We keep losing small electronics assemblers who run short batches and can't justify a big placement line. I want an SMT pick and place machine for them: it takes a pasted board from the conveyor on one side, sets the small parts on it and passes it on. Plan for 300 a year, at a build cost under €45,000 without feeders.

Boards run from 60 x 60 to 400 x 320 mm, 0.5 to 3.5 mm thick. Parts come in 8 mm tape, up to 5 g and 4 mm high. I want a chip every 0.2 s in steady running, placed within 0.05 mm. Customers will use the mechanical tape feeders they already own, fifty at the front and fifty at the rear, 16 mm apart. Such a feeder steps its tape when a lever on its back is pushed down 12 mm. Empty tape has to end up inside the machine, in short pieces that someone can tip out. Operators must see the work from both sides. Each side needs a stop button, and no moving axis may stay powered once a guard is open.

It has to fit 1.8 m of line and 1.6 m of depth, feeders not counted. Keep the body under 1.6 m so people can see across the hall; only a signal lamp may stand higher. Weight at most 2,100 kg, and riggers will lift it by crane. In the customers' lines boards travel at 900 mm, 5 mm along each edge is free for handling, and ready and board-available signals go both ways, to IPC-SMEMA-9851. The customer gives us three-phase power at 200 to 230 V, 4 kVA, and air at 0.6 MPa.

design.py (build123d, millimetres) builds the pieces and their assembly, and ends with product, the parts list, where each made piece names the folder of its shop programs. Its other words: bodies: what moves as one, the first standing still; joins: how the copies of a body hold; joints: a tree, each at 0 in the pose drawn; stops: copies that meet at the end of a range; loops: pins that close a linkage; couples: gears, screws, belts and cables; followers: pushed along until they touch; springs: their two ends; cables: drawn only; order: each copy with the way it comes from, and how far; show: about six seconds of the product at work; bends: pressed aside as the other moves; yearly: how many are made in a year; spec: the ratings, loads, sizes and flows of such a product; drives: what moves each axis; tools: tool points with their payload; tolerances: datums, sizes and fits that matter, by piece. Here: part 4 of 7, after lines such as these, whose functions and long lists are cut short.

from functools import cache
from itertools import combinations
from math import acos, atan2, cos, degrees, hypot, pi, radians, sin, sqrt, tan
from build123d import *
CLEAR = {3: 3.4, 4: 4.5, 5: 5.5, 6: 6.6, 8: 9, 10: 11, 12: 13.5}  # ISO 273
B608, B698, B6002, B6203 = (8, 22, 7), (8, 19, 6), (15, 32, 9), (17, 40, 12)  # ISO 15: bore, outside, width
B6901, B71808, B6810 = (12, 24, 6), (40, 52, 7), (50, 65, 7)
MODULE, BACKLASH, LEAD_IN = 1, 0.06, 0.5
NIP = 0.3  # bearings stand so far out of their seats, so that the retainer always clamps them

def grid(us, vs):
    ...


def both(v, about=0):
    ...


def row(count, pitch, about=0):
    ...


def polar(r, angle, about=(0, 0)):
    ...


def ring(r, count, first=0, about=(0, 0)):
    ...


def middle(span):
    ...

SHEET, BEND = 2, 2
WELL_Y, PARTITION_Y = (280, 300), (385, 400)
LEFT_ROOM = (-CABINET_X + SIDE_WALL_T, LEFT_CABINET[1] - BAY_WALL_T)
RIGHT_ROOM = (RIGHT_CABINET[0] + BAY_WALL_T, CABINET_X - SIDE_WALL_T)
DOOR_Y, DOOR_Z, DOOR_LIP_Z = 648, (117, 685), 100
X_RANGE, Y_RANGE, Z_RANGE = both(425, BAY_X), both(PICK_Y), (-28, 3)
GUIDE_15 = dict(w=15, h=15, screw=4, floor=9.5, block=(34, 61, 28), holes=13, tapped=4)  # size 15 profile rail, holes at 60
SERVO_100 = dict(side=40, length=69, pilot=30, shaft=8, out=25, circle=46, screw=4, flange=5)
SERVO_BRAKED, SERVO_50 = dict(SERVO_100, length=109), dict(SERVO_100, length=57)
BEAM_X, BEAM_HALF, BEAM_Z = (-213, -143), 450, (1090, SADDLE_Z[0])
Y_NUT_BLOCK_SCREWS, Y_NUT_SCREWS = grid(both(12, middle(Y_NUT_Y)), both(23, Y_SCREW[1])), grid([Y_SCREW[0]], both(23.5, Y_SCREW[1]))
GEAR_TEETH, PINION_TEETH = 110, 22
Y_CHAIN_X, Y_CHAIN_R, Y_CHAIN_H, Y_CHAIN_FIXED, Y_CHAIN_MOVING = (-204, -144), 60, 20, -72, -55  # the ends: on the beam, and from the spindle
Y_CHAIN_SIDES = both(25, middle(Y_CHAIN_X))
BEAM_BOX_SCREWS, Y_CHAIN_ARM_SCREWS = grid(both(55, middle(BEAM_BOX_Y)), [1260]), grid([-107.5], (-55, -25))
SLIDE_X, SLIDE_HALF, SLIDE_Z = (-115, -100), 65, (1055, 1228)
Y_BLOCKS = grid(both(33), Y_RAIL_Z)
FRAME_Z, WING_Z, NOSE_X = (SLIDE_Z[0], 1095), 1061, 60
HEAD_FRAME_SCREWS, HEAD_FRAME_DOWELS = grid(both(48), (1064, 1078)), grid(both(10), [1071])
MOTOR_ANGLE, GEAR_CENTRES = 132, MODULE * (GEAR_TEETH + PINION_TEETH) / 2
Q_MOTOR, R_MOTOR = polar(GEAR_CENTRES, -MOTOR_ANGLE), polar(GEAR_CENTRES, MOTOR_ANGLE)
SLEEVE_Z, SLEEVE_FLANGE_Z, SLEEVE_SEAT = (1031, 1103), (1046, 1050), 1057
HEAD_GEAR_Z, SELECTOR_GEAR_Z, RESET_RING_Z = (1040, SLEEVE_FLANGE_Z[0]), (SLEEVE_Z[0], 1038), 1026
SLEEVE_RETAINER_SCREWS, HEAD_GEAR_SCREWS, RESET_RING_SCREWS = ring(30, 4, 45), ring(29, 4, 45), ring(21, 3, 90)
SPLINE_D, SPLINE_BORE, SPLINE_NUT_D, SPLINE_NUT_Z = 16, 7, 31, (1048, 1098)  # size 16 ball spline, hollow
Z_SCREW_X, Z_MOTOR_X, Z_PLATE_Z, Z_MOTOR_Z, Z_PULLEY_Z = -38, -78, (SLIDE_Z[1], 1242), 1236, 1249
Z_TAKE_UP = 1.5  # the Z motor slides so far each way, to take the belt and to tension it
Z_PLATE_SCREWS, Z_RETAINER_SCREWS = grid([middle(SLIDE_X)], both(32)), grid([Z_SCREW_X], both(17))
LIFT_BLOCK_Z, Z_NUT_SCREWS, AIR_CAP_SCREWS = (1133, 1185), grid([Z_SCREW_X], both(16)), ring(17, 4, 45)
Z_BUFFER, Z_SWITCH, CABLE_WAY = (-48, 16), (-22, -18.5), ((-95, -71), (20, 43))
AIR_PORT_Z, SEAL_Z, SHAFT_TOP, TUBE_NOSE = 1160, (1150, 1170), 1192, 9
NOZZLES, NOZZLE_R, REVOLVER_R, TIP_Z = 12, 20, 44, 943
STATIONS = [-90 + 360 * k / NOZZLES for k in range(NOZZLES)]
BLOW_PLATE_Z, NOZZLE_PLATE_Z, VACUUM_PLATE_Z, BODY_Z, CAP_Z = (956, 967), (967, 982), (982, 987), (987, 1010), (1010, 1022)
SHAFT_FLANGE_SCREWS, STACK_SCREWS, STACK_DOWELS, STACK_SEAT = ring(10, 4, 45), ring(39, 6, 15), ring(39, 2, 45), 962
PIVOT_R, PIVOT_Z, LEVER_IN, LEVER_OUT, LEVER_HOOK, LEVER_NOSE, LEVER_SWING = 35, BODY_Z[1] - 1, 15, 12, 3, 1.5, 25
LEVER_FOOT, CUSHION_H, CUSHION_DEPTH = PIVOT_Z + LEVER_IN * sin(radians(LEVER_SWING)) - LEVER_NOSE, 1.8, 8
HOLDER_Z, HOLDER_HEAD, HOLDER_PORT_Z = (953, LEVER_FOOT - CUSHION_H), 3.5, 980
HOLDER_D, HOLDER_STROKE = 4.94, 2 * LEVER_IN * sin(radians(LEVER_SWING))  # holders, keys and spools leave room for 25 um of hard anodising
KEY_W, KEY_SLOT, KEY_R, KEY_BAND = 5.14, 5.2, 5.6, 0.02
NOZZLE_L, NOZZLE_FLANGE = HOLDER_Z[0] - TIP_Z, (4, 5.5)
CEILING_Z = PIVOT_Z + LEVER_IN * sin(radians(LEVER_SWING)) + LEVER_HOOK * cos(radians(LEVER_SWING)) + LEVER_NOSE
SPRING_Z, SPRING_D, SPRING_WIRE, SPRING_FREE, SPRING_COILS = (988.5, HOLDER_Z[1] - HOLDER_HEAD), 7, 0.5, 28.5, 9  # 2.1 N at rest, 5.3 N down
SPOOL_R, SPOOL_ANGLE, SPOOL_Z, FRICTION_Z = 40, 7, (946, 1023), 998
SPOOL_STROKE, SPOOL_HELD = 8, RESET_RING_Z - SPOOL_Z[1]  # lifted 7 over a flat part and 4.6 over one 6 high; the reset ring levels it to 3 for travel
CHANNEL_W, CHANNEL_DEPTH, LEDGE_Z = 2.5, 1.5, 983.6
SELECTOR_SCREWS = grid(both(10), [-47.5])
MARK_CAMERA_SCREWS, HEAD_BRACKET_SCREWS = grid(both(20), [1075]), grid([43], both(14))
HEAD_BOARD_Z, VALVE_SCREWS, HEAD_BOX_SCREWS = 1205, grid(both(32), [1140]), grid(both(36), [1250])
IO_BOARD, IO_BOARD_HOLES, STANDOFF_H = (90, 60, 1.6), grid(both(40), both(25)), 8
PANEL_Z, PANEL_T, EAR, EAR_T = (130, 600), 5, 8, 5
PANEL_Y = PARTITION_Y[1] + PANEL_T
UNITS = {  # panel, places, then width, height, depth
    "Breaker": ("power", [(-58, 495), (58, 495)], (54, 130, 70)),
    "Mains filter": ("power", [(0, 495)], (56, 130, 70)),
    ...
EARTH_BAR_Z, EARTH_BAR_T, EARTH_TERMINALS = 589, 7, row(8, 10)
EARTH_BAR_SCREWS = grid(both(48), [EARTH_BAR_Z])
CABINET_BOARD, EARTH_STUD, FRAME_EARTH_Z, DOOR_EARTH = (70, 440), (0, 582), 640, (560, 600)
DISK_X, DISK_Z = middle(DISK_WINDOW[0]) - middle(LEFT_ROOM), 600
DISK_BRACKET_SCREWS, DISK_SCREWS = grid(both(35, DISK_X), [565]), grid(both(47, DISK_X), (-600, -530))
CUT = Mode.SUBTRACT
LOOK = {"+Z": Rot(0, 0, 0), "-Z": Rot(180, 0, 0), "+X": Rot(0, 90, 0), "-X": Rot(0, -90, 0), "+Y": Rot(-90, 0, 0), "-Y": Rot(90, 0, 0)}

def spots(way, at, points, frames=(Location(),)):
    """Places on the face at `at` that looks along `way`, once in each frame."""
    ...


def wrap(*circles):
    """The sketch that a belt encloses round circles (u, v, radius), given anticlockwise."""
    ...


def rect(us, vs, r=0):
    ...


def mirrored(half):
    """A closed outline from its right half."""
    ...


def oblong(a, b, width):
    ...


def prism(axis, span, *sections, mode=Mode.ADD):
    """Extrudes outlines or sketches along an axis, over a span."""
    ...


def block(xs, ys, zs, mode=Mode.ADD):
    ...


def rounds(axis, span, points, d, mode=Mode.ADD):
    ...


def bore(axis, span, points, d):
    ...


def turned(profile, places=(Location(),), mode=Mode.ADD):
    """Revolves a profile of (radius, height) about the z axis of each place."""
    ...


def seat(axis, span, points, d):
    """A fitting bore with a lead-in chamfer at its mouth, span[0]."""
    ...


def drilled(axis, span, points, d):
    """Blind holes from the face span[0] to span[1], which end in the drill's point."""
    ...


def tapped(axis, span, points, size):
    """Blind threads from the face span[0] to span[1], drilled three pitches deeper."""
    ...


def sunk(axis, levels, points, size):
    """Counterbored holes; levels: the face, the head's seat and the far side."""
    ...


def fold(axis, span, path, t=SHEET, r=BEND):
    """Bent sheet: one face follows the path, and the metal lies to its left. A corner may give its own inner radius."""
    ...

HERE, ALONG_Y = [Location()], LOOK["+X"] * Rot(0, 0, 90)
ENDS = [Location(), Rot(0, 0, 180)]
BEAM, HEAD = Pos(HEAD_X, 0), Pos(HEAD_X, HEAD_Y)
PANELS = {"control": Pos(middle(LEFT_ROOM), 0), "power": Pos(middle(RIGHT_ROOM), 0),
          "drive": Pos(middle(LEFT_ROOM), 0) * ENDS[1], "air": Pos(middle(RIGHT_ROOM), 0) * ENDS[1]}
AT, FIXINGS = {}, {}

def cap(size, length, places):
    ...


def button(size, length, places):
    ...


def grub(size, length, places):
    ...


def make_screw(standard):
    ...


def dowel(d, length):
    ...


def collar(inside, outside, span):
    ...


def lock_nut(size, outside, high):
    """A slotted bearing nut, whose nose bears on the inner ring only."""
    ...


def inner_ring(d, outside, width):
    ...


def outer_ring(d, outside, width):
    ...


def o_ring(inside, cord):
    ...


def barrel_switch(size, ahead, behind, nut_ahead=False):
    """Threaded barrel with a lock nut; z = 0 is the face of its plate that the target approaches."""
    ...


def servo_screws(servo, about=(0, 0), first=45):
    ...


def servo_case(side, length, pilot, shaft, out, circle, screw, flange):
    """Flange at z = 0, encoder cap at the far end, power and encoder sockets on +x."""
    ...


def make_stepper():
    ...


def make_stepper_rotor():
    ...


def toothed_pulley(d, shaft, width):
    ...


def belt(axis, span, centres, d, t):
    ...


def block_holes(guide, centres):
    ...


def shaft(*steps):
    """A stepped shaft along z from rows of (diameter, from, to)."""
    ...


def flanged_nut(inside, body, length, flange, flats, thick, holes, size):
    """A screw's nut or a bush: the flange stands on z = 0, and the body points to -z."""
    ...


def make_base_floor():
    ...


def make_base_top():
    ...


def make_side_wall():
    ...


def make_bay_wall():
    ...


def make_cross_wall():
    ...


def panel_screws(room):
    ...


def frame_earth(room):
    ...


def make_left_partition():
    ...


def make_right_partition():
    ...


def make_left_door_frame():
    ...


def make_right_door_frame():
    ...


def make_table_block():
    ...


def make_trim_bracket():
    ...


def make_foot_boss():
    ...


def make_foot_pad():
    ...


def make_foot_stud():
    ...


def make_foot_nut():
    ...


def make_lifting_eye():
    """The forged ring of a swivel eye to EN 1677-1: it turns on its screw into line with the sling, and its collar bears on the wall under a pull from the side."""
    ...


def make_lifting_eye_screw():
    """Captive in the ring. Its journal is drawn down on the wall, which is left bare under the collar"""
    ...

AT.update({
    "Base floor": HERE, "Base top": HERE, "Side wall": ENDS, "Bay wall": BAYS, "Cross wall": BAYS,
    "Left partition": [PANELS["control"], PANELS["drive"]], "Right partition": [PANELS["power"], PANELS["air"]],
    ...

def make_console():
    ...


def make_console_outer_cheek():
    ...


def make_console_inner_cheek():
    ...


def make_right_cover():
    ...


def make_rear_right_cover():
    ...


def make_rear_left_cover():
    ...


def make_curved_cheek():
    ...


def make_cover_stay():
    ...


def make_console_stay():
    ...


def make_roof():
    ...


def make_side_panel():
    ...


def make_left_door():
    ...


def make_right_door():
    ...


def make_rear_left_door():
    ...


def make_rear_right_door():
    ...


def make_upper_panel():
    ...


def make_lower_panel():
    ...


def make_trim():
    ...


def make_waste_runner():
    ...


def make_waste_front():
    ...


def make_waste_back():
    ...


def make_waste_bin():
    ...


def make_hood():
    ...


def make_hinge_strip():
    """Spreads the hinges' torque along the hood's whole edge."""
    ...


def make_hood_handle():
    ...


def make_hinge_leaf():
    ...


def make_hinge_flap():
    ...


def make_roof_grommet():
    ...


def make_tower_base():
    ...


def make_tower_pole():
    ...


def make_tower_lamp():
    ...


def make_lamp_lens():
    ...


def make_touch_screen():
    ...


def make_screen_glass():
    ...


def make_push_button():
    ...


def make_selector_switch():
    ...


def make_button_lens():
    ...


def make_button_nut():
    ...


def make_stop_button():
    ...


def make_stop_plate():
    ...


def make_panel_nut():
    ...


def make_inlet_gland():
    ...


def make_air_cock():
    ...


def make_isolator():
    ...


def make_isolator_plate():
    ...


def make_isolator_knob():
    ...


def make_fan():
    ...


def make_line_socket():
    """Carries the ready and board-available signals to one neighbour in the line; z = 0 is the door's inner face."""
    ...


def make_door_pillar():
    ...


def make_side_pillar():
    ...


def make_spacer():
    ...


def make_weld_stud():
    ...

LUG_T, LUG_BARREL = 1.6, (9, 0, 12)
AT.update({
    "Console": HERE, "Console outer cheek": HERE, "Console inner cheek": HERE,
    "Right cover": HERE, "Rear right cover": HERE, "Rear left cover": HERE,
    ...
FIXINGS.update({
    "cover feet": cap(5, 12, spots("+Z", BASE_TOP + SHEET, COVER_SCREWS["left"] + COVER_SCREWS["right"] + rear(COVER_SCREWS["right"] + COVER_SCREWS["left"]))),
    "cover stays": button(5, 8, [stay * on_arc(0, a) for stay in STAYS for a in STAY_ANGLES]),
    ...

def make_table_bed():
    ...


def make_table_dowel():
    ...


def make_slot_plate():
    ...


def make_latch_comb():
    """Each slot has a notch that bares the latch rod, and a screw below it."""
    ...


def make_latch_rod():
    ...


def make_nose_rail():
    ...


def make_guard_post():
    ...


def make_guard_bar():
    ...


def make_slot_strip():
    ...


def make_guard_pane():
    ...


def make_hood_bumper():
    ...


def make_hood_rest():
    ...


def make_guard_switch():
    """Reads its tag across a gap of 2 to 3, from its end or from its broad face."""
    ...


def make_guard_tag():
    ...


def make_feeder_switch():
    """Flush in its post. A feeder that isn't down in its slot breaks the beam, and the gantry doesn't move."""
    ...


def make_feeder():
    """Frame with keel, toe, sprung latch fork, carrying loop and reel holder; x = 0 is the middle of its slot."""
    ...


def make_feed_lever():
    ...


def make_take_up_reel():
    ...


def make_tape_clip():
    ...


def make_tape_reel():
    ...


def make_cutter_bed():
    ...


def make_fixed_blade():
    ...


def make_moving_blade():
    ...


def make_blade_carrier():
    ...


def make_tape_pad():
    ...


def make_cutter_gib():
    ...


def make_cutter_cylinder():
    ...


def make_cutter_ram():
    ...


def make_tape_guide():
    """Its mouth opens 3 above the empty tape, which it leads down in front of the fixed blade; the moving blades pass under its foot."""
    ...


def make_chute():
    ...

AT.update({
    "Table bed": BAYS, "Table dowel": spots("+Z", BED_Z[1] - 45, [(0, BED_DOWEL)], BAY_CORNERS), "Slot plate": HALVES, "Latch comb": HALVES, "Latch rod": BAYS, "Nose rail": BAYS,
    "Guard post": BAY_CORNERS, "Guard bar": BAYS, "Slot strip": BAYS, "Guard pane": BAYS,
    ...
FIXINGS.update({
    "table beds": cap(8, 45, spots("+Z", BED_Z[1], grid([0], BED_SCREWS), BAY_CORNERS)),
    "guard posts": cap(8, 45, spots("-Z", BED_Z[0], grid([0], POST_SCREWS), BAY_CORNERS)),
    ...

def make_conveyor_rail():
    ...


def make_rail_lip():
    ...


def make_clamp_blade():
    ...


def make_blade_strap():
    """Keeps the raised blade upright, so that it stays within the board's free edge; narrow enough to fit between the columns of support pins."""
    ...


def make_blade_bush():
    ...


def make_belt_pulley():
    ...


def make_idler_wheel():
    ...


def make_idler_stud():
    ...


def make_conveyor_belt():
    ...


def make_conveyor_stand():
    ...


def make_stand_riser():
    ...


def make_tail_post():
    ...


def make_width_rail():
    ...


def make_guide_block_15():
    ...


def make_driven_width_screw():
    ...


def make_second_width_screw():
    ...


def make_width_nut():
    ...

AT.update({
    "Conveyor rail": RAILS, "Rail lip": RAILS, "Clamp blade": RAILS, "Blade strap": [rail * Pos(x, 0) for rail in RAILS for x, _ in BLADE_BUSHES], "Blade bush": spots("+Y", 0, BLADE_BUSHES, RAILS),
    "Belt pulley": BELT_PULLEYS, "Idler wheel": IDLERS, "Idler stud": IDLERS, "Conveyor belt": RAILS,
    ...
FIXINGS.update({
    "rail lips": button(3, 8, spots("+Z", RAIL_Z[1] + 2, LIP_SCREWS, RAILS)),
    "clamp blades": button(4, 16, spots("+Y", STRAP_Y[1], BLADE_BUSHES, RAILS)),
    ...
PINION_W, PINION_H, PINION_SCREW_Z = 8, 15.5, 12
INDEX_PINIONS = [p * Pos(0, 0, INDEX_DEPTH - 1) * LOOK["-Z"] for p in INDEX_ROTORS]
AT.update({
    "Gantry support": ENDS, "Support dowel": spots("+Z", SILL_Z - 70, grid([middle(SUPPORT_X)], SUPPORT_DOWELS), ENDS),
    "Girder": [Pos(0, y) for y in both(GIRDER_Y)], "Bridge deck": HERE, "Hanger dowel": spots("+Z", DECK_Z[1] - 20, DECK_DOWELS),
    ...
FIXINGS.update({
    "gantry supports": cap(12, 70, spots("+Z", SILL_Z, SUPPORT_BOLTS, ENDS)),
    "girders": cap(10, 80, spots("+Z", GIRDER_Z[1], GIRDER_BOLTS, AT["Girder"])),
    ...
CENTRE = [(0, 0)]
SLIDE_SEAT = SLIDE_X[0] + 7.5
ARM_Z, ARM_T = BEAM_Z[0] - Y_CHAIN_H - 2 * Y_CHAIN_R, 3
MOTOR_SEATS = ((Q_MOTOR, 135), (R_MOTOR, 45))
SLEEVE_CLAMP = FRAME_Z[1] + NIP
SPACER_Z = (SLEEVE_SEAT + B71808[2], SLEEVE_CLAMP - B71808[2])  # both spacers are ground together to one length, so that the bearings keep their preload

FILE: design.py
def make_selector_bar():
    """The ledge stops the chosen lever. Turned 7 degrees either way, the dog lifts that nozzle's vacuum or blow-off spool."""
    back, face, foot = -56, -50.5, (RESET_RING_Z, SELECTOR_GEAR_Z[0])
    dog = SPOOL_Z[0] + Z_RANGE[0] + SPOOL_STROKE
    with BuildPart() as bar:
        prism("Y", (back, face), mirrored([(8, dog - 4), (8, foot[0], 3), (14, foot[0]), (14, foot[1])]))
        block(both(14), (face, -44), foot)
        block(both(8), (face, -45), (LEDGE_Z - 5, LEDGE_Z))
        block(both(1.5), (face, -38), (dog - 4, dog))
        bore("Z", (foot[0] - 4, foot[1]), SELECTOR_SCREWS, CLEAR[3])
    return bar.part


HUB_Z, HUB_PRESS, FLANGE_SEAT = (CAP_Z[1], CAP_Z[1] + 10), 0.035, CAP_Z[0] + 3.5
SPLINE_Z, SHAFT_CLAMP = (HUB_Z[1], LIFT_BLOCK_Z[0] + 2), LIFT_BLOCK_Z[1] + NIP
BALL_TRACKS, TRACK_D, KEYWAY_R = ring(SPLINE_D / 2 + 0.3, 4), 3.2, SPLINE_NUT_D / 2 - 2


def make_spline_shaft():
    """Its maker turns the ends: a spigot and a seat ground to s6 for the hub below, and a journal with a thread above."""
    r, low, inside = B6901[0] / 2, CAP_Z[1] - 3, SPLINE_BORE / 2
    with BuildPart() as part:
        turned([(inside, low), (r - 0.5, low), (r - 0.02, low + 0.5), (r - 0.02, HUB_Z[0]), (r + HUB_PRESS / 2, HUB_Z[0]), (r + HUB_PRESS / 2, HUB_Z[1]), (SPLINE_D / 2, HUB_Z[1]),
                (SPLINE_D / 2, SPLINE_Z[1]), (r, SPLINE_Z[1]), (r, SHAFT_TOP - 0.7), (r - 0.7, SHAFT_TOP), (inside, SHAFT_TOP)])
        bore("Z", SPLINE_Z, BALL_TRACKS, TRACK_D)
        bore("X", both(SPLINE_D / 2), [(0, AIR_PORT_Z)], 3.5)
    return part.part


def make_spline_nut():
    with BuildPart() as nut:
        turned(rect((SPLINE_D / 2 + 0.02, SPLINE_NUT_D / 2 - 0.02), SPLINE_NUT_Z))
        rounds("Z", SPLINE_NUT_Z, BALL_TRACKS, TRACK_D - 0.02)
        block((KEYWAY_R, SPLINE_NUT_D), both(2.05), both(9, middle(SPLINE_NUT_Z)), CUT)
    return nut.part


def make_shaft_hub():
    with BuildPart() as hub:
        turned([(0, HUB_Z[0]), (14, HUB_Z[0]), (14, HUB_Z[1] - 0.5), (13.5, HUB_Z[1]), (0, HUB_Z[1])])
        seat("Z", HUB_Z[::-1], CENTRE, B6901[0])
        bore("Z", HUB_Z, SHAFT_FLANGE_SCREWS, 3)
    return hub.part


def make_air_tube():
    return collar(3, 4, (BLOW_PLATE_Z[1], SHAFT_TOP + TUBE_NOSE))


TUBE_GROOVE = both(1, TUBE_NOSE - 3)


def make_tube_bush():
    """Closes the gap round the air tube; its nose turns in the air cap, sealed by an O-ring."""
    r, (low, top) = SPLINE_BORE / 2 - 0.03, TUBE_GROOVE
    with BuildPart() as bush:
        turned([(2.05, -10), (r - 0.4, -10), (r, -9.5), (r, 0), (3.95, 0), (3.95, low), (2.8, low), (2.8, top), (3.95, top), (3.95, TUBE_NOSE), (2.05, TUBE_NOSE)])
    return bush.part


def make_tube_seal():
    return o_ring(5.5, 1.5)


def make_shaft_seal():
    return o_ring(15, 1.5)


def make_lift_block():
    top = LIFT_BLOCK_Z[1]
    with BuildPart() as part:
        prism("Z", LIFT_BLOCK_Z, rect((-55, 21), both(21), 4))
        seat("Z", (top, SPLINE_Z[1]), CENTRE, B6901[1])
        bore("Z", LIFT_BLOCK_Z, CENTRE, 22)
        seat("Z", LIFT_BLOCK_Z[::-1], [(Z_SCREW_X, 0)], 23)
        tapped("Z", (top, top - 10), Z_NUT_SCREWS, 4)
        tapped("Z", (top, top - 8), AIR_CAP_SCREWS, 3)
        bore("X", (0, 21), [(0, AIR_PORT_Z)], 5)
    return part.part


BUSH_Z, SEAL_R = (SPLINE_Z[1] + B6901[2], SHAFT_CLAMP - B6901[2]), 7.6


def make_air_bush():
    """Spaces the outer rings, and feeds holding vacuum between two O-rings to the gap round the air tube."""
    (low, top), r = BUSH_Z, SEAL_R + 0.05
    grooves = [(r + 1.2, both(1, SEAL_Z[0])), (9, both(3, AIR_PORT_Z)), (r + 1.2, both(1, SEAL_Z[1]))]
    inside = [c for floor, (a, b) in grooves for c in ((r, a), (floor, a), (floor, b), (r, b))]
    with BuildPart() as bush:
        turned([(10.6, top), (11.98, top), (11.98, low), (10.6, low), (r, low + 2)] + inside + [(r, top - 2)])
        bore("X", (0, 12), [(0, AIR_PORT_Z)], 3.5)
    return bush.part


def make_shaft_spacer():
    """Spaces the inner rings, and runs in the air bush's O-rings."""
    (low, top), r, (a, b) = BUSH_Z, B6901[0] / 2 + 0.025, both(3, AIR_PORT_Z)
    with BuildPart() as spacer:
        turned([(r, low), (SEAL_R, low), (SEAL_R, top - 2), (SEAL_R - 0.5, top), (r, top), (r, b), (r + 0.6, b), (r + 0.6, a), (r, a)])
        bore("X", both(SEAL_R), [(0, AIR_PORT_Z)], 3.5)
    return spacer.part


AIR_CAP_H, AIR_CAP_ROOM = 24, 8


def make_air_cap():
    """Clamps the outer rings, and feeds the working line, which is vacuum or blow-off air, to the top of the air tube."""
    with BuildPart() as part:
        turned([(11, 0), (21, 0), (21, 4), (13.5, 4), (13.5, AIR_CAP_H - 0.5), (13, AIR_CAP_H), (2.5, AIR_CAP_H), (2.5, AIR_CAP_H - 6), (4, AIR_CAP_H - 6),
                (4, AIR_CAP_ROOM + LEAD_IN), (4 + LEAD_IN, AIR_CAP_ROOM), (11, AIR_CAP_ROOM)])
        bore("Z", (0, 4), AIR_CAP_SCREWS, CLEAR[3])
    return part.part


def make_shaft_bearing_inner():
    return inner_ring(*B6901)


def make_shaft_bearing_outer():
    return outer_ring(*B6901)


def make_shaft_nut():
    return lock_nut(B6901[0], 18, 5)


Z_CLAMP = Z_PLATE_Z[1] + NIP
Z_SEAT, Z_AXIS, Z_MOTOR_AXIS = Z_CLAMP - 2 * B698[2], [(Z_SCREW_X, 0)], (Z_MOTOR_X, 0)

def make_z_plate():
    slot = lambda x, y, width: oblong((x - Z_TAKE_UP, y), (x + Z_TAKE_UP, y), width)
    with BuildPart() as plate:
        prism("Z", Z_PLATE_Z, [(SLIDE_X[0], -40), (-70, -40, 10), (-15, -28, 6), (-15, 28, 6), (-70, 40, 10), (SLIDE_X[0], 40)])
        prism("Z", (Z_PLATE_Z[0], Z_MOTOR_Z), rect(both(20.5 + Z_TAKE_UP, Z_MOTOR_X), both(21.5), 3.5), mode=CUT)
        prism("Z", Z_PLATE_Z, slot(*Z_MOTOR_AXIS, SERVO_100["pilot"] + 0.1), *[slot(x, y, CLEAR[4]) for x, y in servo_screws(SERVO_100, Z_MOTOR_AXIS)], mode=CUT)
        seat("Z", (Z_PLATE_Z[1], Z_SEAT), Z_AXIS, B698[1])
        bore("Z", Z_PLATE_Z, Z_AXIS, 16)
        bore("Z", Z_PLATE_Z, Z_PLATE_SCREWS, CLEAR[5])
        bore("Z", Z_PLATE_Z, Z_RETAINER_SCREWS, 3)
        bore("Z", Z_PLATE_Z, [Z_SWITCH], 5)
    return plate.part


def make_z_retainer():
    with BuildPart() as plate:
        prism("Z", (0, 2), wrap((Z_SCREW_X, -17, 4.5), (Z_SCREW_X + 2, 0, 10), (Z_SCREW_X, 17, 4.5), (Z_SCREW_X - 2, 0, 10)))
        bore("Z", (0, 2), Z_AXIS, 16)
        bore("Z", (0, 2), Z_RETAINER_SCREWS, CLEAR[3])
    return plate.part


def make_z_ball_screw():
    stop = LIFT_BLOCK_Z[1] + 5 + Z_RANGE[1]
    return shaft((10, 1126, stop), (14, stop, Z_SEAT - 3), (11, Z_SEAT - 3, Z_SEAT), (8, Z_SEAT, Z_PULLEY_Z + 12))


def make_z_ball_nut():
    return flanged_nut(10.05, 22.98, 24, 40, 26, 5, grid(both(16), [0]), 4)


def make_z_bearing_inner():
    return inner_ring(*B698)


def make_z_bearing_outer():
    return outer_ring(*B698)


def make_z_lock_nut():
    return lock_nut(8, 14, 6)


Z_PULLEY_D = 18.6


def make_z_pulley():
    return toothed_pulley(Z_PULLEY_D, 8, 11)


def make_z_belt():
    return belt("Z", (Z_PULLEY_Z + 1.2, Z_PULLEY_Z + 9.8), [Z_MOTOR_AXIS, Z_AXIS[0]], Z_PULLEY_D, 1.2)


def make_z_motor():
    return servo_case(**SERVO_BRAKED)


def make_rotation_motor():
    return servo_case(**SERVO_100)


Z_SWITCH_SPAN = (Z_PLATE_Z[0] - Z_PLATE_Z[1], Z_PLATE_Z[0] - LIFT_BLOCK_Z[1] - Z_RANGE[1] - 1)


def make_z_switch():
    return barrel_switch(5, Z_SWITCH_SPAN[1], -Z_SWITCH_SPAN[0])


NOZZLE_BORES = [polar(NOZZLE_R, a) for a in STATIONS]
VACUUM_BORES, BLOW_BORES = ([polar(SPOOL_R, a + offset) for a in STATIONS] for offset in both(SPOOL_ANGLE)[::-1])


def revolver_disc(span, spool_bore=3):
    """One plate of the stack, with the bores of its twenty-four spools."""
    turned([(0, span[0]), (REVOLVER_R - 0.3, span[0]), (REVOLVER_R, span[0] + 0.3), (REVOLVER_R, span[1] - 0.3), (REVOLVER_R - 0.3, span[1]), (0, span[1])])
    bore("Z", span, VACUUM_BORES + BLOW_BORES, spool_bore)


def stack_holes(span):
    bore("Z", span, STACK_SCREWS, CLEAR[3])
    bore("Z", span, STACK_DOWELS, 3)


def channels(top, paths):
    for leg in range(len(paths[0]) - 1):
        prism("Z", (top - CHANNEL_DEPTH, top), *[oblong(path[leg], path[leg + 1], CHANNEL_W) for path in paths], mode=CUT)


def supply_plate(span, path):
    """A middle chamber, and for each nozzle a channel along a path of (radius, angle from the nozzle)."""
    revolver_disc(span)
    stack_holes(span)
    bore("Z", span, NOZZLE_BORES, 5)
    bore("Z", (span[1] - CHANNEL_DEPTH, span[1]), CENTRE, 16)
    channels(span[1], [[polar(r, a + off) for r, off in path] for a in STATIONS])


def make_blow_plate():
    """Takes the working line from the air tube to the blow-off spools."""
    with BuildPart() as plate:
        supply_plate(BLOW_PLATE_Z, [(6, -15), (29, -15), (SPOOL_R, -SPOOL_ANGLE)])
        bore("Z", (BLOW_PLATE_Z[0], STACK_SEAT), STACK_SCREWS, 6)
    return plate.part


def make_vacuum_plate():
    """Holding vacuum passes the blow-off spool on its way to the vacuum spool, so a nozzle that has placed its part is shut off."""
    with BuildPart() as plate:
        supply_plate(VACUUM_PLATE_Z, [(6, -15), (33, -15), (SPOOL_R, -SPOOL_ANGLE), (SPOOL_R + 1, 0), (SPOOL_R, SPOOL_ANGLE)])
        bore("Z", VACUUM_PLATE_Z, CENTRE, 4.1)
    return plate.part


def make_nozzle_plate():
    """Each holder's gallery, with channels to both its spools."""
    with BuildPart() as plate:
        revolver_disc(NOZZLE_PLATE_Z)
        stack_holes(NOZZLE_PLATE_Z)
        bore("Z", NOZZLE_PLATE_Z, NOZZLE_BORES, 6.5)
        bore("Z", NOZZLE_PLATE_Z, CENTRE, 4.1)
        channels(NOZZLE_PLATE_Z[1], [[v, n, b] for v, n, b in zip(VACUUM_BORES, NOZZLE_BORES, BLOW_BORES)])
    return plate.part


LEVER_T, LEVER_SLOT = 2.5, 2.7


def lever_slots(span):
    prism("Z", span, *[oblong(polar(NOZZLE_R - 1, a), polar(REVOLVER_R + 2, a), LEVER_SLOT) for a in STATIONS], mode=CUT)


def key_slots(span, width, end):
    prism("Z", span, *[oblong(polar(NOZZLE_R - end, a), polar(NOZZLE_R - 1, a), width) for a in STATIONS], mode=CUT)


KEY_SLOT_DEPTH, LEVER_SLOT_DEPTH, PIVOT_SEAT_DEPTH = 14.5, 9.5, 2


def make_revolver_body():
    top = BODY_Z[1]
    with BuildPart() as body:
        revolver_disc(BODY_Z)
        stack_holes(BODY_Z)
        turned(rect((SPOOL_R + 1, REVOLVER_R + 1), both(1.6, FRICTION_Z)), mode=CUT)
        bore("Z", BODY_Z, CENTRE, 8.5)
        bore("Z", BODY_Z, NOZZLE_BORES, 5)
        bore("Z", (SPRING_Z[0], top), NOZZLE_BORES, SPRING_D + 1)
        key_slots((top - KEY_SLOT_DEPTH, top), KEY_SLOT, 5)
        lever_slots((top - LEVER_SLOT_DEPTH, top))
        prism("Z", (top - PIVOT_SEAT_DEPTH, top), *[oblong(*[polar(3, a + turn, polar(PIVOT_R, a)) for turn in both(90)], 2.02) for a in STATIONS], mode=CUT)
    return body.part


def make_revolver_cap():
    low, top = CAP_Z
    with BuildPart() as part:
        revolver_disc(CAP_Z, SPOOL_STEM + 0.4)
        bore("Z", CAP_Z, CENTRE, 8.5)
        bore("Z", (top - 3.5, top), CENTRE, 12)
        bore("Z", CAP_Z, STACK_SCREWS, 3)
        sunk("Z", (low, FLANGE_SEAT, top), SHAFT_FLANGE_SCREWS, 3)
        bore("Z", CAP_Z, STACK_DOWELS, 3.02)
        bore("Z", (low, LEVER_FOOT + 0.5), NOZZLE_BORES, SPRING_D + 1)
        key_slots((low, low + 3), KEY_SLOT + 0.4, 4.4)
        lever_slots((low, CEILING_Z))
    return part.part


def make_stack_dowel():
    return dowel(3, 55)


def make_lever():
    """About its pivot, in mid swing; +x points away from the spindle."""
    elbow = (-LEVER_IN, LEVER_HOOK, LEVER_NOSE)
    with BuildPart() as lever:
        for section in (wrap((0, 0, 3), elbow), wrap((0, 0, 3), (LEVER_OUT, 0, LEVER_NOSE)), wrap(elbow, (-LEVER_IN, 0, LEVER_NOSE))):
            prism("Y", both(LEVER_T / 2), section)
        bore("Y", both(LEVER_T / 2), CENTRE, 2.1)
    return lever.part


def make_lever_pin():
    return dowel(2, 6)


def make_nozzle_holder():
    """A key on its head runs in a slot of the body, so that the part keeps the angle that the camera saw."""
    low, top = HOLDER_Z
    head = (top - HOLDER_HEAD, top)
    with BuildPart() as holder:
        turned([(0, low), (2.2, low), (HOLDER_D / 2, low + 0.3), (HOLDER_D / 2, head[0]), (KEY_R, head[0]), (KEY_R, top), (0, top)])
        with BuildSketch(Plane.XY.offset(head[0])) as waste:
            Circle(KEY_R + 1)
            Circle(SPRING_D / 2, mode=CUT)
            Rectangle(2 * KEY_R, KEY_W, align=(Align.MAX, Align.CENTER), mode=CUT)
            fillet([v for v in waste.vertices() if -SPRING_D / 2 < v.X < 0], 0.8)
        extrude(amount=HOLDER_HEAD, mode=CUT)
        drilled("Z", (low, HOLDER_PORT_Z + 2), CENTRE, 3)
        drilled("Z", (top, top - CUSHION_DEPTH - 1), CENTRE, 3)
        bore("Y", both(3), [(0, HOLDER_PORT_Z)], 1.8)
    return holder.part


def make_cushion_plunger():
    """Carries the lever's nose, and gives way when the part lands: 1 to 4 N on the part."""
    return shaft((2.97, -CUSHION_DEPTH, 0), (4, 0, 0.3), (2, 0.3, CUSHION_H - 0.5), (4, CUSHION_H - 0.5, CUSHION_H))


def make_holder_spring():
    return collar(SPRING_D - 2 * SPRING_WIRE, SPRING_D, (0, SPRING_Z[1] - SPRING_Z[0]))


NOZZLE_BORE, NOZZLE_MOUTH, NOZZLE_GROOVE = 1.2, (0.7, 4), both(0.4, 2.5)


def make_nozzle():
    shank, root, (under, over) = 1.48, 1.05, NOZZLE_FLANGE
    low, top = (NOZZLE_L + z for z in NOZZLE_GROOVE)
    with BuildPart() as nozzle:
        turned([(0, 0), (0.8, 0), (0.8, 1.5), (1.8, under), (3.5, under), (3.5, over), (2.2, over), (2.2, NOZZLE_L), (shank, NOZZLE_L),
                (shank, low), (root, low), (root, top), (shank, top), (shank, NOZZLE_L + 4.6), (1.3, NOZZLE_L + 5), (0, NOZZLE_L + 5)])
        drilled("Z", (NOZZLE_L + 5, NOZZLE_MOUTH[1]), CENTRE, NOZZLE_BORE)
        bore("Z", (0, NOZZLE_MOUTH[1]), CENTRE, NOZZLE_MOUTH[0])
    return nozzle.part


def make_nozzle_seal():
    return o_ring(2, 0.6)


SPOOL_D, SPOOL_NECK, SPOOL_STEM = 2.94, 2.15, 3.6


def spool_profile(necks):
    """Its necks join the channels. The thicker stem rests on the revolver's body, so that it can't fall out."""
    r, neck, (low, top) = SPOOL_D / 2, SPOOL_NECK / 2, SPOOL_Z
    lands = [c for a, b in necks for c in ((r, a), (neck, a), (neck, b), (r, b))]
    return [(r, low)] + lands + [(r, BODY_Z[1]), (SPOOL_STEM / 2, BODY_Z[1]), (SPOOL_STEM / 2, top)]


# A vacuum spool is shut when reset (lift 1) and open from 1.7.
# A blow-off spool passes holding vacuum up to 2.2, shuts both lines at the travelling lift of 3, and opens the working line from 3.8.
# The working line is under vacuum until the part has landed, and reaches only the nozzle that is down; then the head's valve turns it to blow-off.
# Between 2.2 and 3.8, for 3 ms of the stroke, the vacuum shut in the holder keeps the part.
VACUUM_OPENS, HOLD_SHUTS, WORK_OPENS = 1.7, 2.2, 3.8
HOLD_FLOOR, NOZZLE_FLOOR, WORK_FLOOR = (span[1] - CHANNEL_DEPTH for span in (VACUUM_PLATE_Z, NOZZLE_PLATE_Z, BLOW_PLATE_Z))
VACUUM_NECKS = [(NOZZLE_FLOOR - SPOOL_STROKE, HOLD_FLOOR - VACUUM_OPENS)]
BLOW_NECKS = [(WORK_FLOOR + 0.5 - SPOOL_STROKE, NOZZLE_FLOOR - WORK_OPENS), (VACUUM_PLATE_Z[1] - HOLD_SHUTS, VACUUM_PLATE_Z[1])]


def spool(necks):
    with BuildPart() as part:
        turned([(0, SPOOL_Z[0])] + spool_profile(necks) + [(0, SPOOL_Z[1])])
    return part.part


def make_vacuum_spool():
    return spool(VACUUM_NECKS)


def make_blow_spool():
    return spool(BLOW_NECKS)


def make_friction_ring():
    return o_ring(82.6, 2.95)  # stretched by 4.6%, it holds each spool with 0.4 N against 0.2 N of inertia


def make_mark_camera():
    with BuildPart() as camera:
        block((NOSE_X, NOSE_X + 5), both(26), (1065, 1085))
        block((NOSE_X, NOSE_X + 32), both(15), (1040, 1092))
        turned([(0, 975), (12, 975), (17, 968), (18, 968), (18, 988), (10, 992), (10, 1040), (0, 1040)], [Pos(NOSE_X + 18, 0)])
        bore("X", (NOSE_X, NOSE_X + 5), MARK_CAMERA_SCREWS, CLEAR[4])
    return camera.part


BRACKET_X = (NOSE_X - 6, NOSE_X - 3)
HEAD_BOARD_SCREWS = [(y, HEAD_BOARD_Z + z) for y, z in IO_BOARD_HOLES]


def make_head_bracket():
    with BuildPart() as bracket:
        fold("Y", both(24), [(36, FRAME_Z[1]), (BRACKET_X[1], FRAME_Z[1]), (BRACKET_X[1], 1130)], 3, 3)
        prism("X", BRACKET_X, mirrored([(24, 1110), (48, 1125, 5), (48, 1260, 5)]))
        bore("Z", (FRAME_Z[1], FRAME_Z[1] + 3), HEAD_BRACKET_SCREWS, CLEAR[4])
        bore("X", BRACKET_X, VALVE_SCREWS + HEAD_BOX_SCREWS + HEAD_BOARD_SCREWS, 3)
    return bracket.part


def make_head_valves():
    with BuildPart() as valves:
        block((0, 5), both(38), (1130, 1150))
        prism("X", (0, 32), *[rect(both(7.5, y), (1120, 1165), 2) for y in row(3, 17)])
        bore("X", (0, 5), VALVE_SCREWS, CLEAR[3])
    return valves.part


def make_head_sockets():
    with BuildPart() as sockets:
        block((0, 5), both(42), (1242, 1258))
        block((5, 30), both(30), (1240, 1260))
        bore("X", (0, 5), HEAD_BOX_SCREWS, CLEAR[3])
    return sockets.part


def make_io_board():
    with BuildPart() as board:
        prism("Z", (0, IO_BOARD[2]), rect(both(IO_BOARD[0] / 2), both(IO_BOARD[1] / 2), 2))
        bore("Z", (0, IO_BOARD[2]), IO_BOARD_HOLES, 3.2)
    return board.part


def make_board_spacer():
    return collar(3.2, 6, (-STANDOFF_H, 0))


def head_at(z, xy=(0, 0), turn=0):
    return HEAD * Pos(*xy, z) * Rot(0, 0, turn)


def meshing(angle):
    """The turn of a pinion at that angle round its gear, which puts a tooth in a gap."""
    return angle + 180 + angle * GEAR_TEETH / PINION_TEETH + 180 / PINION_TEETH


Q_TURN, R_TURN = meshing(-MOTOR_ANGLE), meshing(MOTOR_ANGLE)
PINIONS = [head_at(HEAD_GEAR_Z[0] - 1, Q_MOTOR, Q_TURN), head_at(SELECTOR_GEAR_Z[0] + 0.3, R_MOTOR, R_TURN)] + INDEX_PINIONS
SPOKES = [head_at(0, turn=a) for a in STATIONS]
SLEEVE_BEARINGS = [head_at(z) for z in (SLEEVE_SEAT, SPACER_Z[1])]
SHAFT_BEARINGS = [head_at(z) for z in (SPLINE_Z[1], BUSH_Z[1])]
Z_BEARINGS = [head_at(Z_SEAT + k * B698[2], Z_AXIS[0]) for k in (0, 1)]
Z_MOTOR = head_at(Z_MOTOR_Z, Z_MOTOR_AXIS, -90)
Y_CHAIN_ENDS = [BEAM * Pos(0, Y_CHAIN_FIXED, BEAM_Z[0]) * LOOK["-Z"], HEAD * Pos(0, Y_CHAIN_MOVING, ARM_Z)]
IO_BOARDS = [HEAD * Pos(BRACKET_X[1] + STANDOFF_H, 0, HEAD_BOARD_Z) * ALONG_Y, PANELS["control"] * Pos(CABINET_BOARD[0], -PANEL_Y - STANDOFF_H, CABINET_BOARD[1]) * LOOK["-Y"]]
AT.update({name: [HEAD] for name in (
    "Head slide", "Y chain arm", "Head frame", "Sleeve", "Inner spacer", "Outer spacer", "Head gear", "Selector gear", "Reset ring", "Selector bar",
    "Spline shaft", "Spline nut", "Shaft hub", "Shaft spacer", "Air tube", "Lift block", "Air bush", "Z plate", "Z belt", "Blow plate", "Nozzle plate",
    "Vacuum plate", "Revolver body", "Revolver cap", "Mark camera", "Head bracket")})
AT.update({
    "Sleeve bearing inner": SLEEVE_BEARINGS, "Sleeve bearing outer": SLEEVE_BEARINGS, "Sleeve retainer": [head_at(SLEEVE_CLAMP)], "Sleeve nut": [head_at(SLEEVE_CLAMP)],
    "Selector bearing inner": [head_at(SELECTOR_GEAR_Z[0])], "Selector bearing outer": [head_at(SELECTOR_GEAR_Z[0])], "Split pinion": PINIONS[:1], "Pinion": PINIONS[1:],
    "Rotation motor": [head_at(WING_Z, Q_MOTOR) * LOOK["-Z"]], "Rotation rotor": [head_at(WING_Z, Q_MOTOR, Q_TURN) * LOOK["-Z"]],
    "Selector motor": [head_at(WING_Z, R_MOTOR) * LOOK["-Z"]], "Selector rotor": [head_at(WING_Z, R_MOTOR, R_TURN) * LOOK["-Z"]],
    "Shaft bearing inner": SHAFT_BEARINGS, "Shaft bearing outer": SHAFT_BEARINGS, "Shaft nut": [head_at(SHAFT_CLAMP)],
    "Shaft seal": [head_at(z) for z in SEAL_Z], "Tube bush": [head_at(SHAFT_TOP)], "Tube seal": [head_at(SHAFT_TOP + middle(TUBE_GROOVE))], "Air cap": [head_at(SHAFT_CLAMP)],
    "Air elbow": [HEAD * Pos(21, 0, AIR_PORT_Z) * ALONG_Y * ENDS[1], head_at(SHAFT_CLAMP + AIR_CAP_H, turn=-90)],
    "Z ball screw": [head_at(0, Z_AXIS[0])], "Z ball nut": [head_at(LIFT_BLOCK_Z[1], Z_AXIS[0], 90)],
    "Z bearing inner": Z_BEARINGS, "Z bearing outer": Z_BEARINGS, "Z retainer": [head_at(Z_CLAMP)], "Z lock nut": [head_at(Z_CLAMP, Z_AXIS[0])],
    "Z pulley": [head_at(Z_PULLEY_Z, xy) for xy in (Z_AXIS[0], Z_MOTOR_AXIS)], "Z motor": [Z_MOTOR], "Z rotor": [Z_MOTOR],
    "Z switch": spots("-Z", Z_PLATE_Z[0], [Z_SWITCH], [HEAD]),
    "Head dowel": spots("+X", SLIDE_X[0], HEAD_FRAME_DOWELS, [HEAD]), "Stack dowel": [head_at(STACK_SEAT - 2, xy) for xy in STACK_DOWELS],
    "Lever": [p * Pos(PIVOT_R, 0, PIVOT_Z) * Rot(0, LEVER_SWING, 0) for p in SPOKES], "Lever pin": spots("+Y", -3, [(PIVOT_R, PIVOT_Z)], SPOKES),
    "Nozzle holder": [p * Pos(NOZZLE_R, 0) for p in SPOKES], "Nozzle": [p * Pos(NOZZLE_R, 0, TIP_Z) for p in SPOKES],
    "Cushion plunger": [p * Pos(NOZZLE_R, 0, HOLDER_Z[1]) for p in SPOKES], "Nozzle seal": [p * Pos(NOZZLE_R, 0, HOLDER_Z[0] + middle(NOZZLE_GROOVE)) for p in SPOKES],
    "Holder spring": [p * Pos(NOZZLE_R, 0, SPRING_Z[0]) for p in SPOKES],
    "Vacuum spool": [head_at(0, xy) for xy in VACUUM_BORES], "Blow spool": [head_at(0, xy) for xy in BLOW_BORES], "Friction ring": [head_at(FRICTION_Z)],
    "Head valves": [HEAD * Pos(BRACKET_X[1], 0)], "Head sockets": [HEAD * Pos(BRACKET_X[1], 0)],
    "Y chain end": Y_CHAIN_ENDS,
    "Nut M4": AT["Nut M4"] + spots("-Z", -ARM_T, grid(Y_CHAIN_SIDES, [0]), Y_CHAIN_ENDS[1:]) + spots("+Z", Z_PLATE_Z[1], servo_screws(SERVO_100, Z_MOTOR_AXIS), [HEAD]),
    "IO board": IO_BOARDS, "Board spacer": spots("+Z", 0, IO_BOARD_HOLES, IO_BOARDS),
})
FIXINGS.update({
    "y blocks": cap(4, 12, spots("+X", SLIDE_SEAT, block_holes(GUIDE_15, Y_BLOCKS), [HEAD])),
    "y nut block": cap(5, 20, spots("+X", SLIDE_X[0] + 9, Y_NUT_BLOCK_SCREWS, [HEAD])),
    "y chain arm": cap(4, 10, spots("-Z", SLIDE_Z[0] - ARM_T, Y_CHAIN_ARM_SCREWS, [HEAD])),
    "y chain ends": cap(4, 28, spots("+Z", Y_CHAIN_H, grid(Y_CHAIN_SIDES, [0]), Y_CHAIN_ENDS)),
    "head frame": cap(6, 30, spots("-X", SLIDE_X[0], HEAD_FRAME_SCREWS, [HEAD])),
    "sleeve retainer": button(3, 8, spots("+Z", SLEEVE_CLAMP + 2, SLEEVE_RETAINER_SCREWS, [HEAD])),
    "head gear": cap(3, 10, spots("+Z", SLEEVE_FLANGE_Z[1], HEAD_GEAR_SCREWS, [HEAD])),
    "reset ring": cap(3, 8, spots("-Z", RESET_RING_Z + 3, RESET_RING_SCREWS, [HEAD])),
    "selector bar": cap(3, 10, spots("-Z", RESET_RING_Z, SELECTOR_SCREWS, [HEAD])),
    "head motors": cap(4, 10, [p for centre, first in MOTOR_SEATS for p in spots("+Z", WING_Z + SERVO_100["flange"], servo_screws(SERVO_100, centre, first), [HEAD])]),
    "pinions": grub(3, 4, spots("+X", 7.5, [(0, PINION_SCREW_Z)], PINIONS)),
    "spline nut": grub(4, 6, spots("+X", KEYWAY_R + 6, [(0, middle(SPLINE_NUT_Z))], [HEAD])),
    "shaft flange": cap(3, 16, spots("-Z", FLANGE_SEAT, SHAFT_FLANGE_SCREWS, [HEAD])),
    "revolver stack": cap(3, 55, spots("-Z", STACK_SEAT, STACK_SCREWS, [HEAD])),
    "air cap": cap(3, 10, spots("+Z", SHAFT_CLAMP + 4, AIR_CAP_SCREWS, [HEAD])),
    "z nut": button(4, 12, spots("+Z", LIFT_BLOCK_Z[1] + 5, Z_NUT_SCREWS, [HEAD])),
    "z plate": cap(5, 25, spots("+Z", Z_PLATE_Z[1], Z_PLATE_SCREWS, [HEAD])),
    "z retainer": button(3, 8, spots("+Z", Z_CLAMP + 2, Z_RETAINER_SCREWS, [HEAD])),
    "z motor": cap(4, 16, spots("-Z", Z_MOTOR_Z - SERVO_100["flange"], servo_screws(SERVO_100, Z_MOTOR_AXIS), [HEAD])),
    "mark camera": cap(4, 12, spots("+X", NOSE_X + 5, MARK_CAMERA_SCREWS, [HEAD])),
    "head bracket": cap(4, 12, spots("+Z", FRAME_Z[1] + 3, HEAD_BRACKET_SCREWS, [HEAD])),
    "head valves": cap(3, 8, spots("+X", BRACKET_X[1] + 5, VALVE_SCREWS + HEAD_BOX_SCREWS, [HEAD])),
    "io boards": cap(3, 14, spots("+Z", IO_BOARD[2], IO_BOARD_HOLES, IO_BOARDS)),
})

# ---------------------------------------------------------------- electrical panels and their units

PANEL_ROOMS = {"control": LEFT_ROOM, "drive": LEFT_ROOM, "power": RIGHT_ROOM, "air": RIGHT_ROOM}
PANEL_SPAN = (-PANEL_Y, -PARTITION_Y[1])


def ear_holes(size):
    w, h, _ = size
    return grid(both(w / 2 - 12) if w > 100 else [0], both(h / 2 + EAR))


def unit_screws(panel):
    return [(x + u, z + v) for on, places, size in UNITS.values() if on == panel for x, z in places for u, v in ear_holes(size)]


def electrical_panel(panel):
    room = PANEL_ROOMS[panel]
    with BuildPart() as plate:
        prism("Y", PANEL_SPAN, rect(both((room[1] - room[0]) / 2 - 9), PANEL_Z, 4))
        bore("Y", PANEL_SPAN, panel_screws(room), CLEAR[6])
        bore("Y", PANEL_SPAN, unit_screws(panel) + (EARTH_BAR_SCREWS if panel == "power" else [EARTH_STUD]), 5)
        if panel == "control":
            bore("Y", PANEL_SPAN, DISK_BRACKET_SCREWS, 5)
            bore("Y", PANEL_SPAN, [(CABINET_BOARD[0] + u, CABINET_BOARD[1] + v) for u, v in IO_BOARD_HOLES], 3)
    return plate.part


def make_control_panel():
    return electrical_panel("control")


def make_drive_panel():
    return electrical_panel("drive")


def make_power_panel():
    return electrical_panel("power")


def make_air_panel():
    return electrical_panel("air")


def make_unit(name):
    """A bought unit on a back plate with ears; terminals lie along its front, and heat-sink ribs on one side."""
    w, h, d = size = UNITS[name][2]
    with BuildPart() as unit:
        block(both(w / 2), (-EAR_T, 0), both(h / 2 + 2 * EAR))
        bore("Y", (-EAR_T, 0), ear_holes(size), CLEAR[5])
        if name == "Transformer":
            block(both(w / 2), (-d + 25, -EAR_T), both(h / 2))
            prism("X", both(w / 2 - 14), *[rect((-d, -d + 40), both(28, z), 12) for z in row(3, 64)])
        elif name in ("Air unit", "Vacuum pump", "Blow-off regulator"):
            block(both(w / 2), (-d, -EAR_T), (0, h / 2))
            rounds("Z", (-h / 2, 0), [(0, -d / 2 - 2)], min(w, d) - 12)
        else:
            block(both(w / 2), (8 - d, -EAR_T), both(h / 2))
            prism("Y", (-d, 8 - d), *[rect(both(w / 2 - 5), both(h / 9, z)) for z in row(3, h / 3)])
            if "amplifier" in name:
                prism("Z", both(h / 2), *[rect((w / 2 - 8, w / 2), both(2.5, y)) for y in row(6, 9, -40)], mode=CUT)
    return unit.part


def make_earth_bar():
    span = (-PANEL_Y - EARTH_BAR_T, -PANEL_Y)
    with BuildPart() as bar:
        block(both(EARTH_BAR_SCREWS[1][0] + 7), span, both(6, EARTH_BAR_Z))
        rounds("Y", (span[0] - 3, span[0]), grid(EARTH_TERMINALS, [EARTH_BAR_Z]), 7)
        bore("Y", span, EARTH_BAR_SCREWS, CLEAR[5])
    return bar.part


def make_disk_bracket():
    with BuildPart() as bracket:
        fold("X", both(56, DISK_X), [(-PANEL_Y, 550), (-PANEL_Y, DISK_Z), (-615, DISK_Z)])
        bore("Y", (-PANEL_Y - SHEET, -PANEL_Y), DISK_BRACKET_SCREWS, CLEAR[5])
        bore("Z", (DISK_Z - SHEET, DISK_Z), DISK_SCREWS, CLEAR[3])
    return bracket.part


def make_disk_drive():
    face = 10 - DOOR_Y
    with BuildPart() as drive:
        block(both(51, DISK_X), (face, face + 145), (DISK_Z, DISK_Z + 26))  # 3.5 inch bay
        block(both(46, DISK_X), (face, face + 20), (DISK_Z + 14, DISK_Z + 18), CUT)
        block((DISK_X + 26, DISK_X + 40), (face - 2, face), (DISK_Z + 4, DISK_Z + 9))
        bore("Z", (DISK_Z, DISK_Z + 6), DISK_SCREWS, 3)
    return drive.part


AT.update({f"{panel.capitalize()} panel": [frame] for panel, frame in PANELS.items()})
AT.update({name: [PANELS[panel] * Pos(x, -PANEL_Y, z) for x, z in places] for name, (panel, places, _) in UNITS.items()})
AT.update({"Disk bracket": [PANELS["control"]], "Disk drive": [PANELS["control"]], "Earth bar": [PANELS["power"]]})
PANEL_LUGS = {panel: spots("-Y", -PANEL_Y, [EARTH_STUD], [PANELS[panel]])[0] for panel in ("control", "drive", "air")}
FRAME_LUG = spots("-Y", -PARTITION_Y[1], frame_earth(RIGHT_ROOM), [PANELS["power"]])[0] * Rot(0, 0, 180)
DOOR_LUGS = [stud * Pos(0, 0, 1) for stud in AT["Weld stud"]]

AT["Earth lug"] = [*PANEL_LUGS.values(), FRAME_LUG, *DOOR_LUGS]
FIXINGS.update({f"{panel} units": cap(5, 10, spots("-Y", -PANEL_Y - EAR_T, unit_screws(panel), [frame])) for panel, frame in PANELS.items()})
FIXINGS.update({
    "electrical panels": cap(6, 16, [p for panel, frame in PANELS.items() for p in spots("-Y", -PANEL_Y, panel_screws(PANEL_ROOMS[panel]), [frame])]),
    **{f"{panel} earth": cap(5, 6, [lug * Pos(0, 0, LUG_T)]) for panel, lug in PANEL_LUGS.items()},
    "power earth": cap(5, 12, spots("-Y", -PANEL_Y - EARTH_BAR_T, EARTH_BAR_SCREWS, [PANELS["power"]])),
    "frame earth": cap(5, 8, [FRAME_LUG * Pos(0, 0, LUG_T)]),
    "disk bracket": cap(5, 8, spots("-Y", -PANEL_Y - SHEET, DISK_BRACKET_SCREWS, [PANELS["control"]])),
    "disk drive": button(3, 6, spots("-Z", DISK_Z - SHEET, DISK_SCREWS, [PANELS["control"]])),
})

# ---------------------------------------------------------------- assembly


def placed(piece, places):
    return [place * piece for place in places]


def screws(standard):
    return placed(make_screw(standard), [p for kind, places in FIXINGS.values() if kind == standard for p in places])


if __name__ == "__main__":
    assembly = Compound(children=[
        *placed(make_base_floor(), AT["Base floor"]),  # Base floor
        *placed(make_base_top(), AT["Base top"]),  # Base top
        *placed(make_side_wall(), AT["Side wall"]),  # Side wall
        *placed(make_bay_wall(), AT["Bay wall"]),  # Bay wall
        *placed(make_cross_wall(), AT["Cross wall"]),  # Cross wall
        *placed(make_left_partition(), AT["Left partition"]),  # Left partition
        *placed(make_right_partition(), AT["Right partition"]),  # Right partition
        *placed(make_left_door_frame(), AT["Left door frame"]),  # Left door frame
        *placed(make_right_door_frame(), AT["Right door frame"]),  # Right door frame
        *placed(make_table_block(), AT["Table block"]),  # Table block
        *placed(make_trim_bracket(), AT["Trim bracket"]),  # Trim bracket
        *placed(make_foot_boss(), AT["Foot boss"]),  # Foot boss
        *placed(make_foot_pad(), AT["Foot pad"]),  # Foot pad
        *placed(make_foot_stud(), AT["Foot stud"]),  # Foot stud
        *placed(make_foot_nut(), AT["Foot nut"]),  # Foot nut
        *placed(make_lifting_eye(), AT["Lifting eye"]),  # Lifting eye
        *placed(make_lifting_eye_screw(), AT["Lifting eye screw"]),  # Lifting eye screw
        *placed(make_console(), AT["Console"]),  # Console
        *placed(make_console_outer_cheek(), AT["Console outer cheek"]),  # Console outer cheek
        *placed(make_console_inner_cheek(), AT["Console inner cheek"]),  # Console inner cheek
        *placed(make_right_cover(), AT["Right cover"]),  # Right cover
        *placed(make_rear_right_cover(), AT["Rear right cover"]),  # Rear right cover
        *placed(make_rear_left_cover(), AT["Rear left cover"]),  # Rear left cover
        *placed(make_curved_cheek(), AT["Curved cheek"]),  # Curved cheek
        *placed(make_cover_stay(), AT["Cover stay"]),  # Cover stay
        *placed(make_console_stay(), AT["Console stay"]),  # Console stay
        *placed(make_roof(), AT["Roof"]),  # Roof
        *placed(make_spacer(), AT["Roof spacer"]),  # Roof spacer
        *placed(make_side_panel(), AT["Side panel"]),  # Side panel
        *placed(make_side_pillar(), AT["Side pillar"]),  # Side pillar
        *placed(make_left_door(), AT["Left door"]),  # Left door
        *placed(make_right_door(), AT["Right door"]),  # Right door
        *placed(make_rear_left_door(), AT["Rear left door"]),  # Rear left door
        *placed(make_rear_right_door(), AT["Rear right door"]),  # Rear right door
        *placed(make_door_pillar(), AT["Door pillar"]),  # Door pillar
        *placed(make_upper_panel(), AT["Upper panel"]),  # Upper panel
        *placed(make_lower_panel(), AT["Lower panel"]),  # Lower panel
        *placed(make_trim(), AT["Trim"]),  # Trim
        *placed(make_waste_front(), AT["Waste front"]),  # Waste front
        *placed(make_waste_bin(), AT["Waste bin"]),  # Waste bin
        *placed(make_waste_back(), AT["Waste back"]),  # Waste back
        *placed(make_waste_runner(), AT["Waste runner"]),  # Waste runner
        *placed(make_hinge_strip(), AT["Hinge strip"]),  # Hinge strip
        *placed(make_hood(), AT["Hood"]),  # Hood
        *placed(make_hood_handle(), AT["Hood handle"]),  # Hood handle
        *placed(make_hinge_leaf(), AT["Hinge leaf"]),  # Hinge leaf
        *placed(make_hinge_flap(), AT["Hinge flap"]),  # Hinge flap
        *placed(make_roof_grommet(), AT["Roof grommet"]),  # Roof grommet
        *placed(make_tower_base(), AT["Tower base"]),  # Tower base
        *placed(make_tower_pole(), AT["Tower pole"]),  # Tower pole
        *placed(make_tower_lamp(), AT["Tower lamp"]),  # Tower lamp
        *placed(make_lamp_lens(), AT["Green lens"]),  # Green lens
        *placed(make_lamp_lens(), AT["Amber lens"]),  # Amber lens
        *placed(make_lamp_lens(), AT["Red lens"]),  # Red lens
        *placed(make_touch_screen(), AT["Touch screen"]),  # Touch screen
        *placed(make_screen_glass(), AT["Screen glass"]),  # Screen glass
        *placed(make_push_button(), AT["Push button"]),  # Push button
        *placed(make_selector_switch(), AT["Selector switch"]),  # Selector switch
        *placed(make_button_nut(), AT["Button nut"]),  # Button nut
        *placed(make_button_lens(), AT["Green button lens"]),  # Green button lens
        *placed(make_button_lens(), AT["Amber button lens"]),  # Amber button lens
        *placed(make_stop_button(), AT["Stop button"]),  # Stop button
        *placed(make_stop_plate(), AT["Stop plate"]),  # Stop plate
        *placed(make_inlet_gland(), AT["Inlet gland"]),  # Inlet gland
        *placed(make_air_cock(), AT["Air cock"]),  # Air cock
        *placed(make_panel_nut(), AT["Panel nut"]),  # Panel nut
        *placed(make_weld_stud(), AT["Weld stud"]),  # Weld stud
        *placed(make_isolator(), AT["Isolator"]),  # Isolator
        *placed(make_isolator_plate(), AT["Isolator plate"]),  # Isolator plate
        *placed(make_isolator_knob(), AT["Isolator knob"]),  # Isolator knob
        *placed(make_fan(), AT["Fan"]),  # Fan
        *placed(make_line_socket(), AT["Line socket"]),  # Line socket
        *placed(make_table_bed(), AT["Table bed"]),  # Table bed
        *placed(make_table_dowel(), AT["Table dowel"]),  # Table dowel
        *placed(make_slot_plate(), AT["Slot plate"]),  # Slot plate
        *placed(make_latch_comb(), AT["Latch comb"]),  # Latch comb
        *placed(make_latch_rod(), AT["Latch rod"]),  # Latch rod
        *placed(make_nose_rail(), AT["Nose rail"]),  # Nose rail
        *placed(make_guard_post(), AT["Guard post"]),  # Guard post
        *placed(make_guard_bar(), AT["Guard bar"]),  # Guard bar
        *placed(make_slot_strip(), AT["Slot strip"]),  # Slot strip
        *placed(make_guard_pane(), AT["Guard pane"]),  # Guard pane
        *placed(make_hood_bumper(), AT["Hood bumper"]),  # Hood bumper
        *placed(make_hood_rest(), AT["Hood rest"]),  # Hood rest
        *placed(make_guard_switch(), AT["Guard switch"]),  # Guard switch
        *placed(make_guard_tag(), AT["Guard tag"]),  # Guard tag
        *placed(make_feeder_switch(), AT["Feeder emitter"]),  # Feeder emitter
        *placed(make_feeder_switch(), AT["Feeder receiver"]),  # Feeder receiver
        *placed(make_feeder(), AT["Feeder"]),  # Feeder
        *placed(make_feed_lever(), AT["Feed lever"]),  # Feed lever
        *placed(make_take_up_reel(), AT["Take-up reel"]),  # Take-up reel
        *placed(make_tape_clip(), AT["Tape clip"]),  # Tape clip
        *placed(make_tape_reel(), AT["Tape reel"]),  # Tape reel
        *placed(make_cutter_bed(), AT["Cutter bed"]),  # Cutter bed
        *placed(make_fixed_blade(), AT["Fixed blade"]),  # Fixed blade
        *placed(make_moving_blade(), AT["Moving blade"]),  # Moving blade
        *placed(make_blade_carrier(), AT["Blade carrier"]),  # Blade carrier
        *placed(make_tape_pad(), AT["Tape pad"]),  # Tape pad
        *placed(make_cutter_gib(), AT["Cutter gib"]),  # Cutter gib
        *placed(make_cutter_cylinder(), AT["Cutter cylinder"]),  # Cutter cylinder
        *placed(make_cutter_ram(), AT["Cutter ram"]),  # Cutter ram
        *placed(make_spacer(), AT["Guide spacer"]),  # Guide spacer
        *placed(make_tape_guide(), AT["Tape guide"]),  # Tape guide
        *placed(make_chute(), AT["Chute"]),  # Chute
        *placed(make_conveyor_rail(), AT["Conveyor rail"]),  # Conveyor rail
        *placed(make_rail_lip(), AT["Rail lip"]),  # Rail lip
        *placed(make_clamp_blade(), AT["Clamp blade"]),  # Clamp blade
        *placed(make_blade_bush(), AT["Blade bush"]),  # Blade bush
        *placed(make_blade_strap(), AT["Blade strap"]),  # Blade strap
        *placed(make_belt_pulley(), AT["Belt pulley"]),  # Belt pulley
        *placed(make_idler_wheel(), AT["Idler wheel"]),  # Idler wheel
        *placed(make_idler_stud(), AT["Idler stud"]),  # Idler stud
        *placed(make_conveyor_belt(), AT["Conveyor belt"]),  # Conveyor belt
        *placed(make_stepper(), AT["Stepper"]),  # Stepper
        *placed(make_stepper_rotor(), AT["Stepper rotor"]),  # Stepper rotor
        *placed(make_conveyor_stand(), AT["Conveyor stand"]),  # Conveyor stand
        *placed(make_stand_riser(), AT["Stand riser"]),  # Stand riser
        *placed(make_tail_post(), AT["Tail post"]),  # Tail post
        *placed(make_width_rail(), AT["Width rail"]),  # Width rail
        *placed(make_guide_block_15(), AT["Width block"]),  # Width block
        *placed(make_driven_width_screw(), AT["Driven width screw"]),  # Driven width screw
        *placed(make_second_width_screw(), AT["Second width screw"]),  # Second width screw
        *placed(make_width_nut(), AT["Width nut"]),  # Width nut
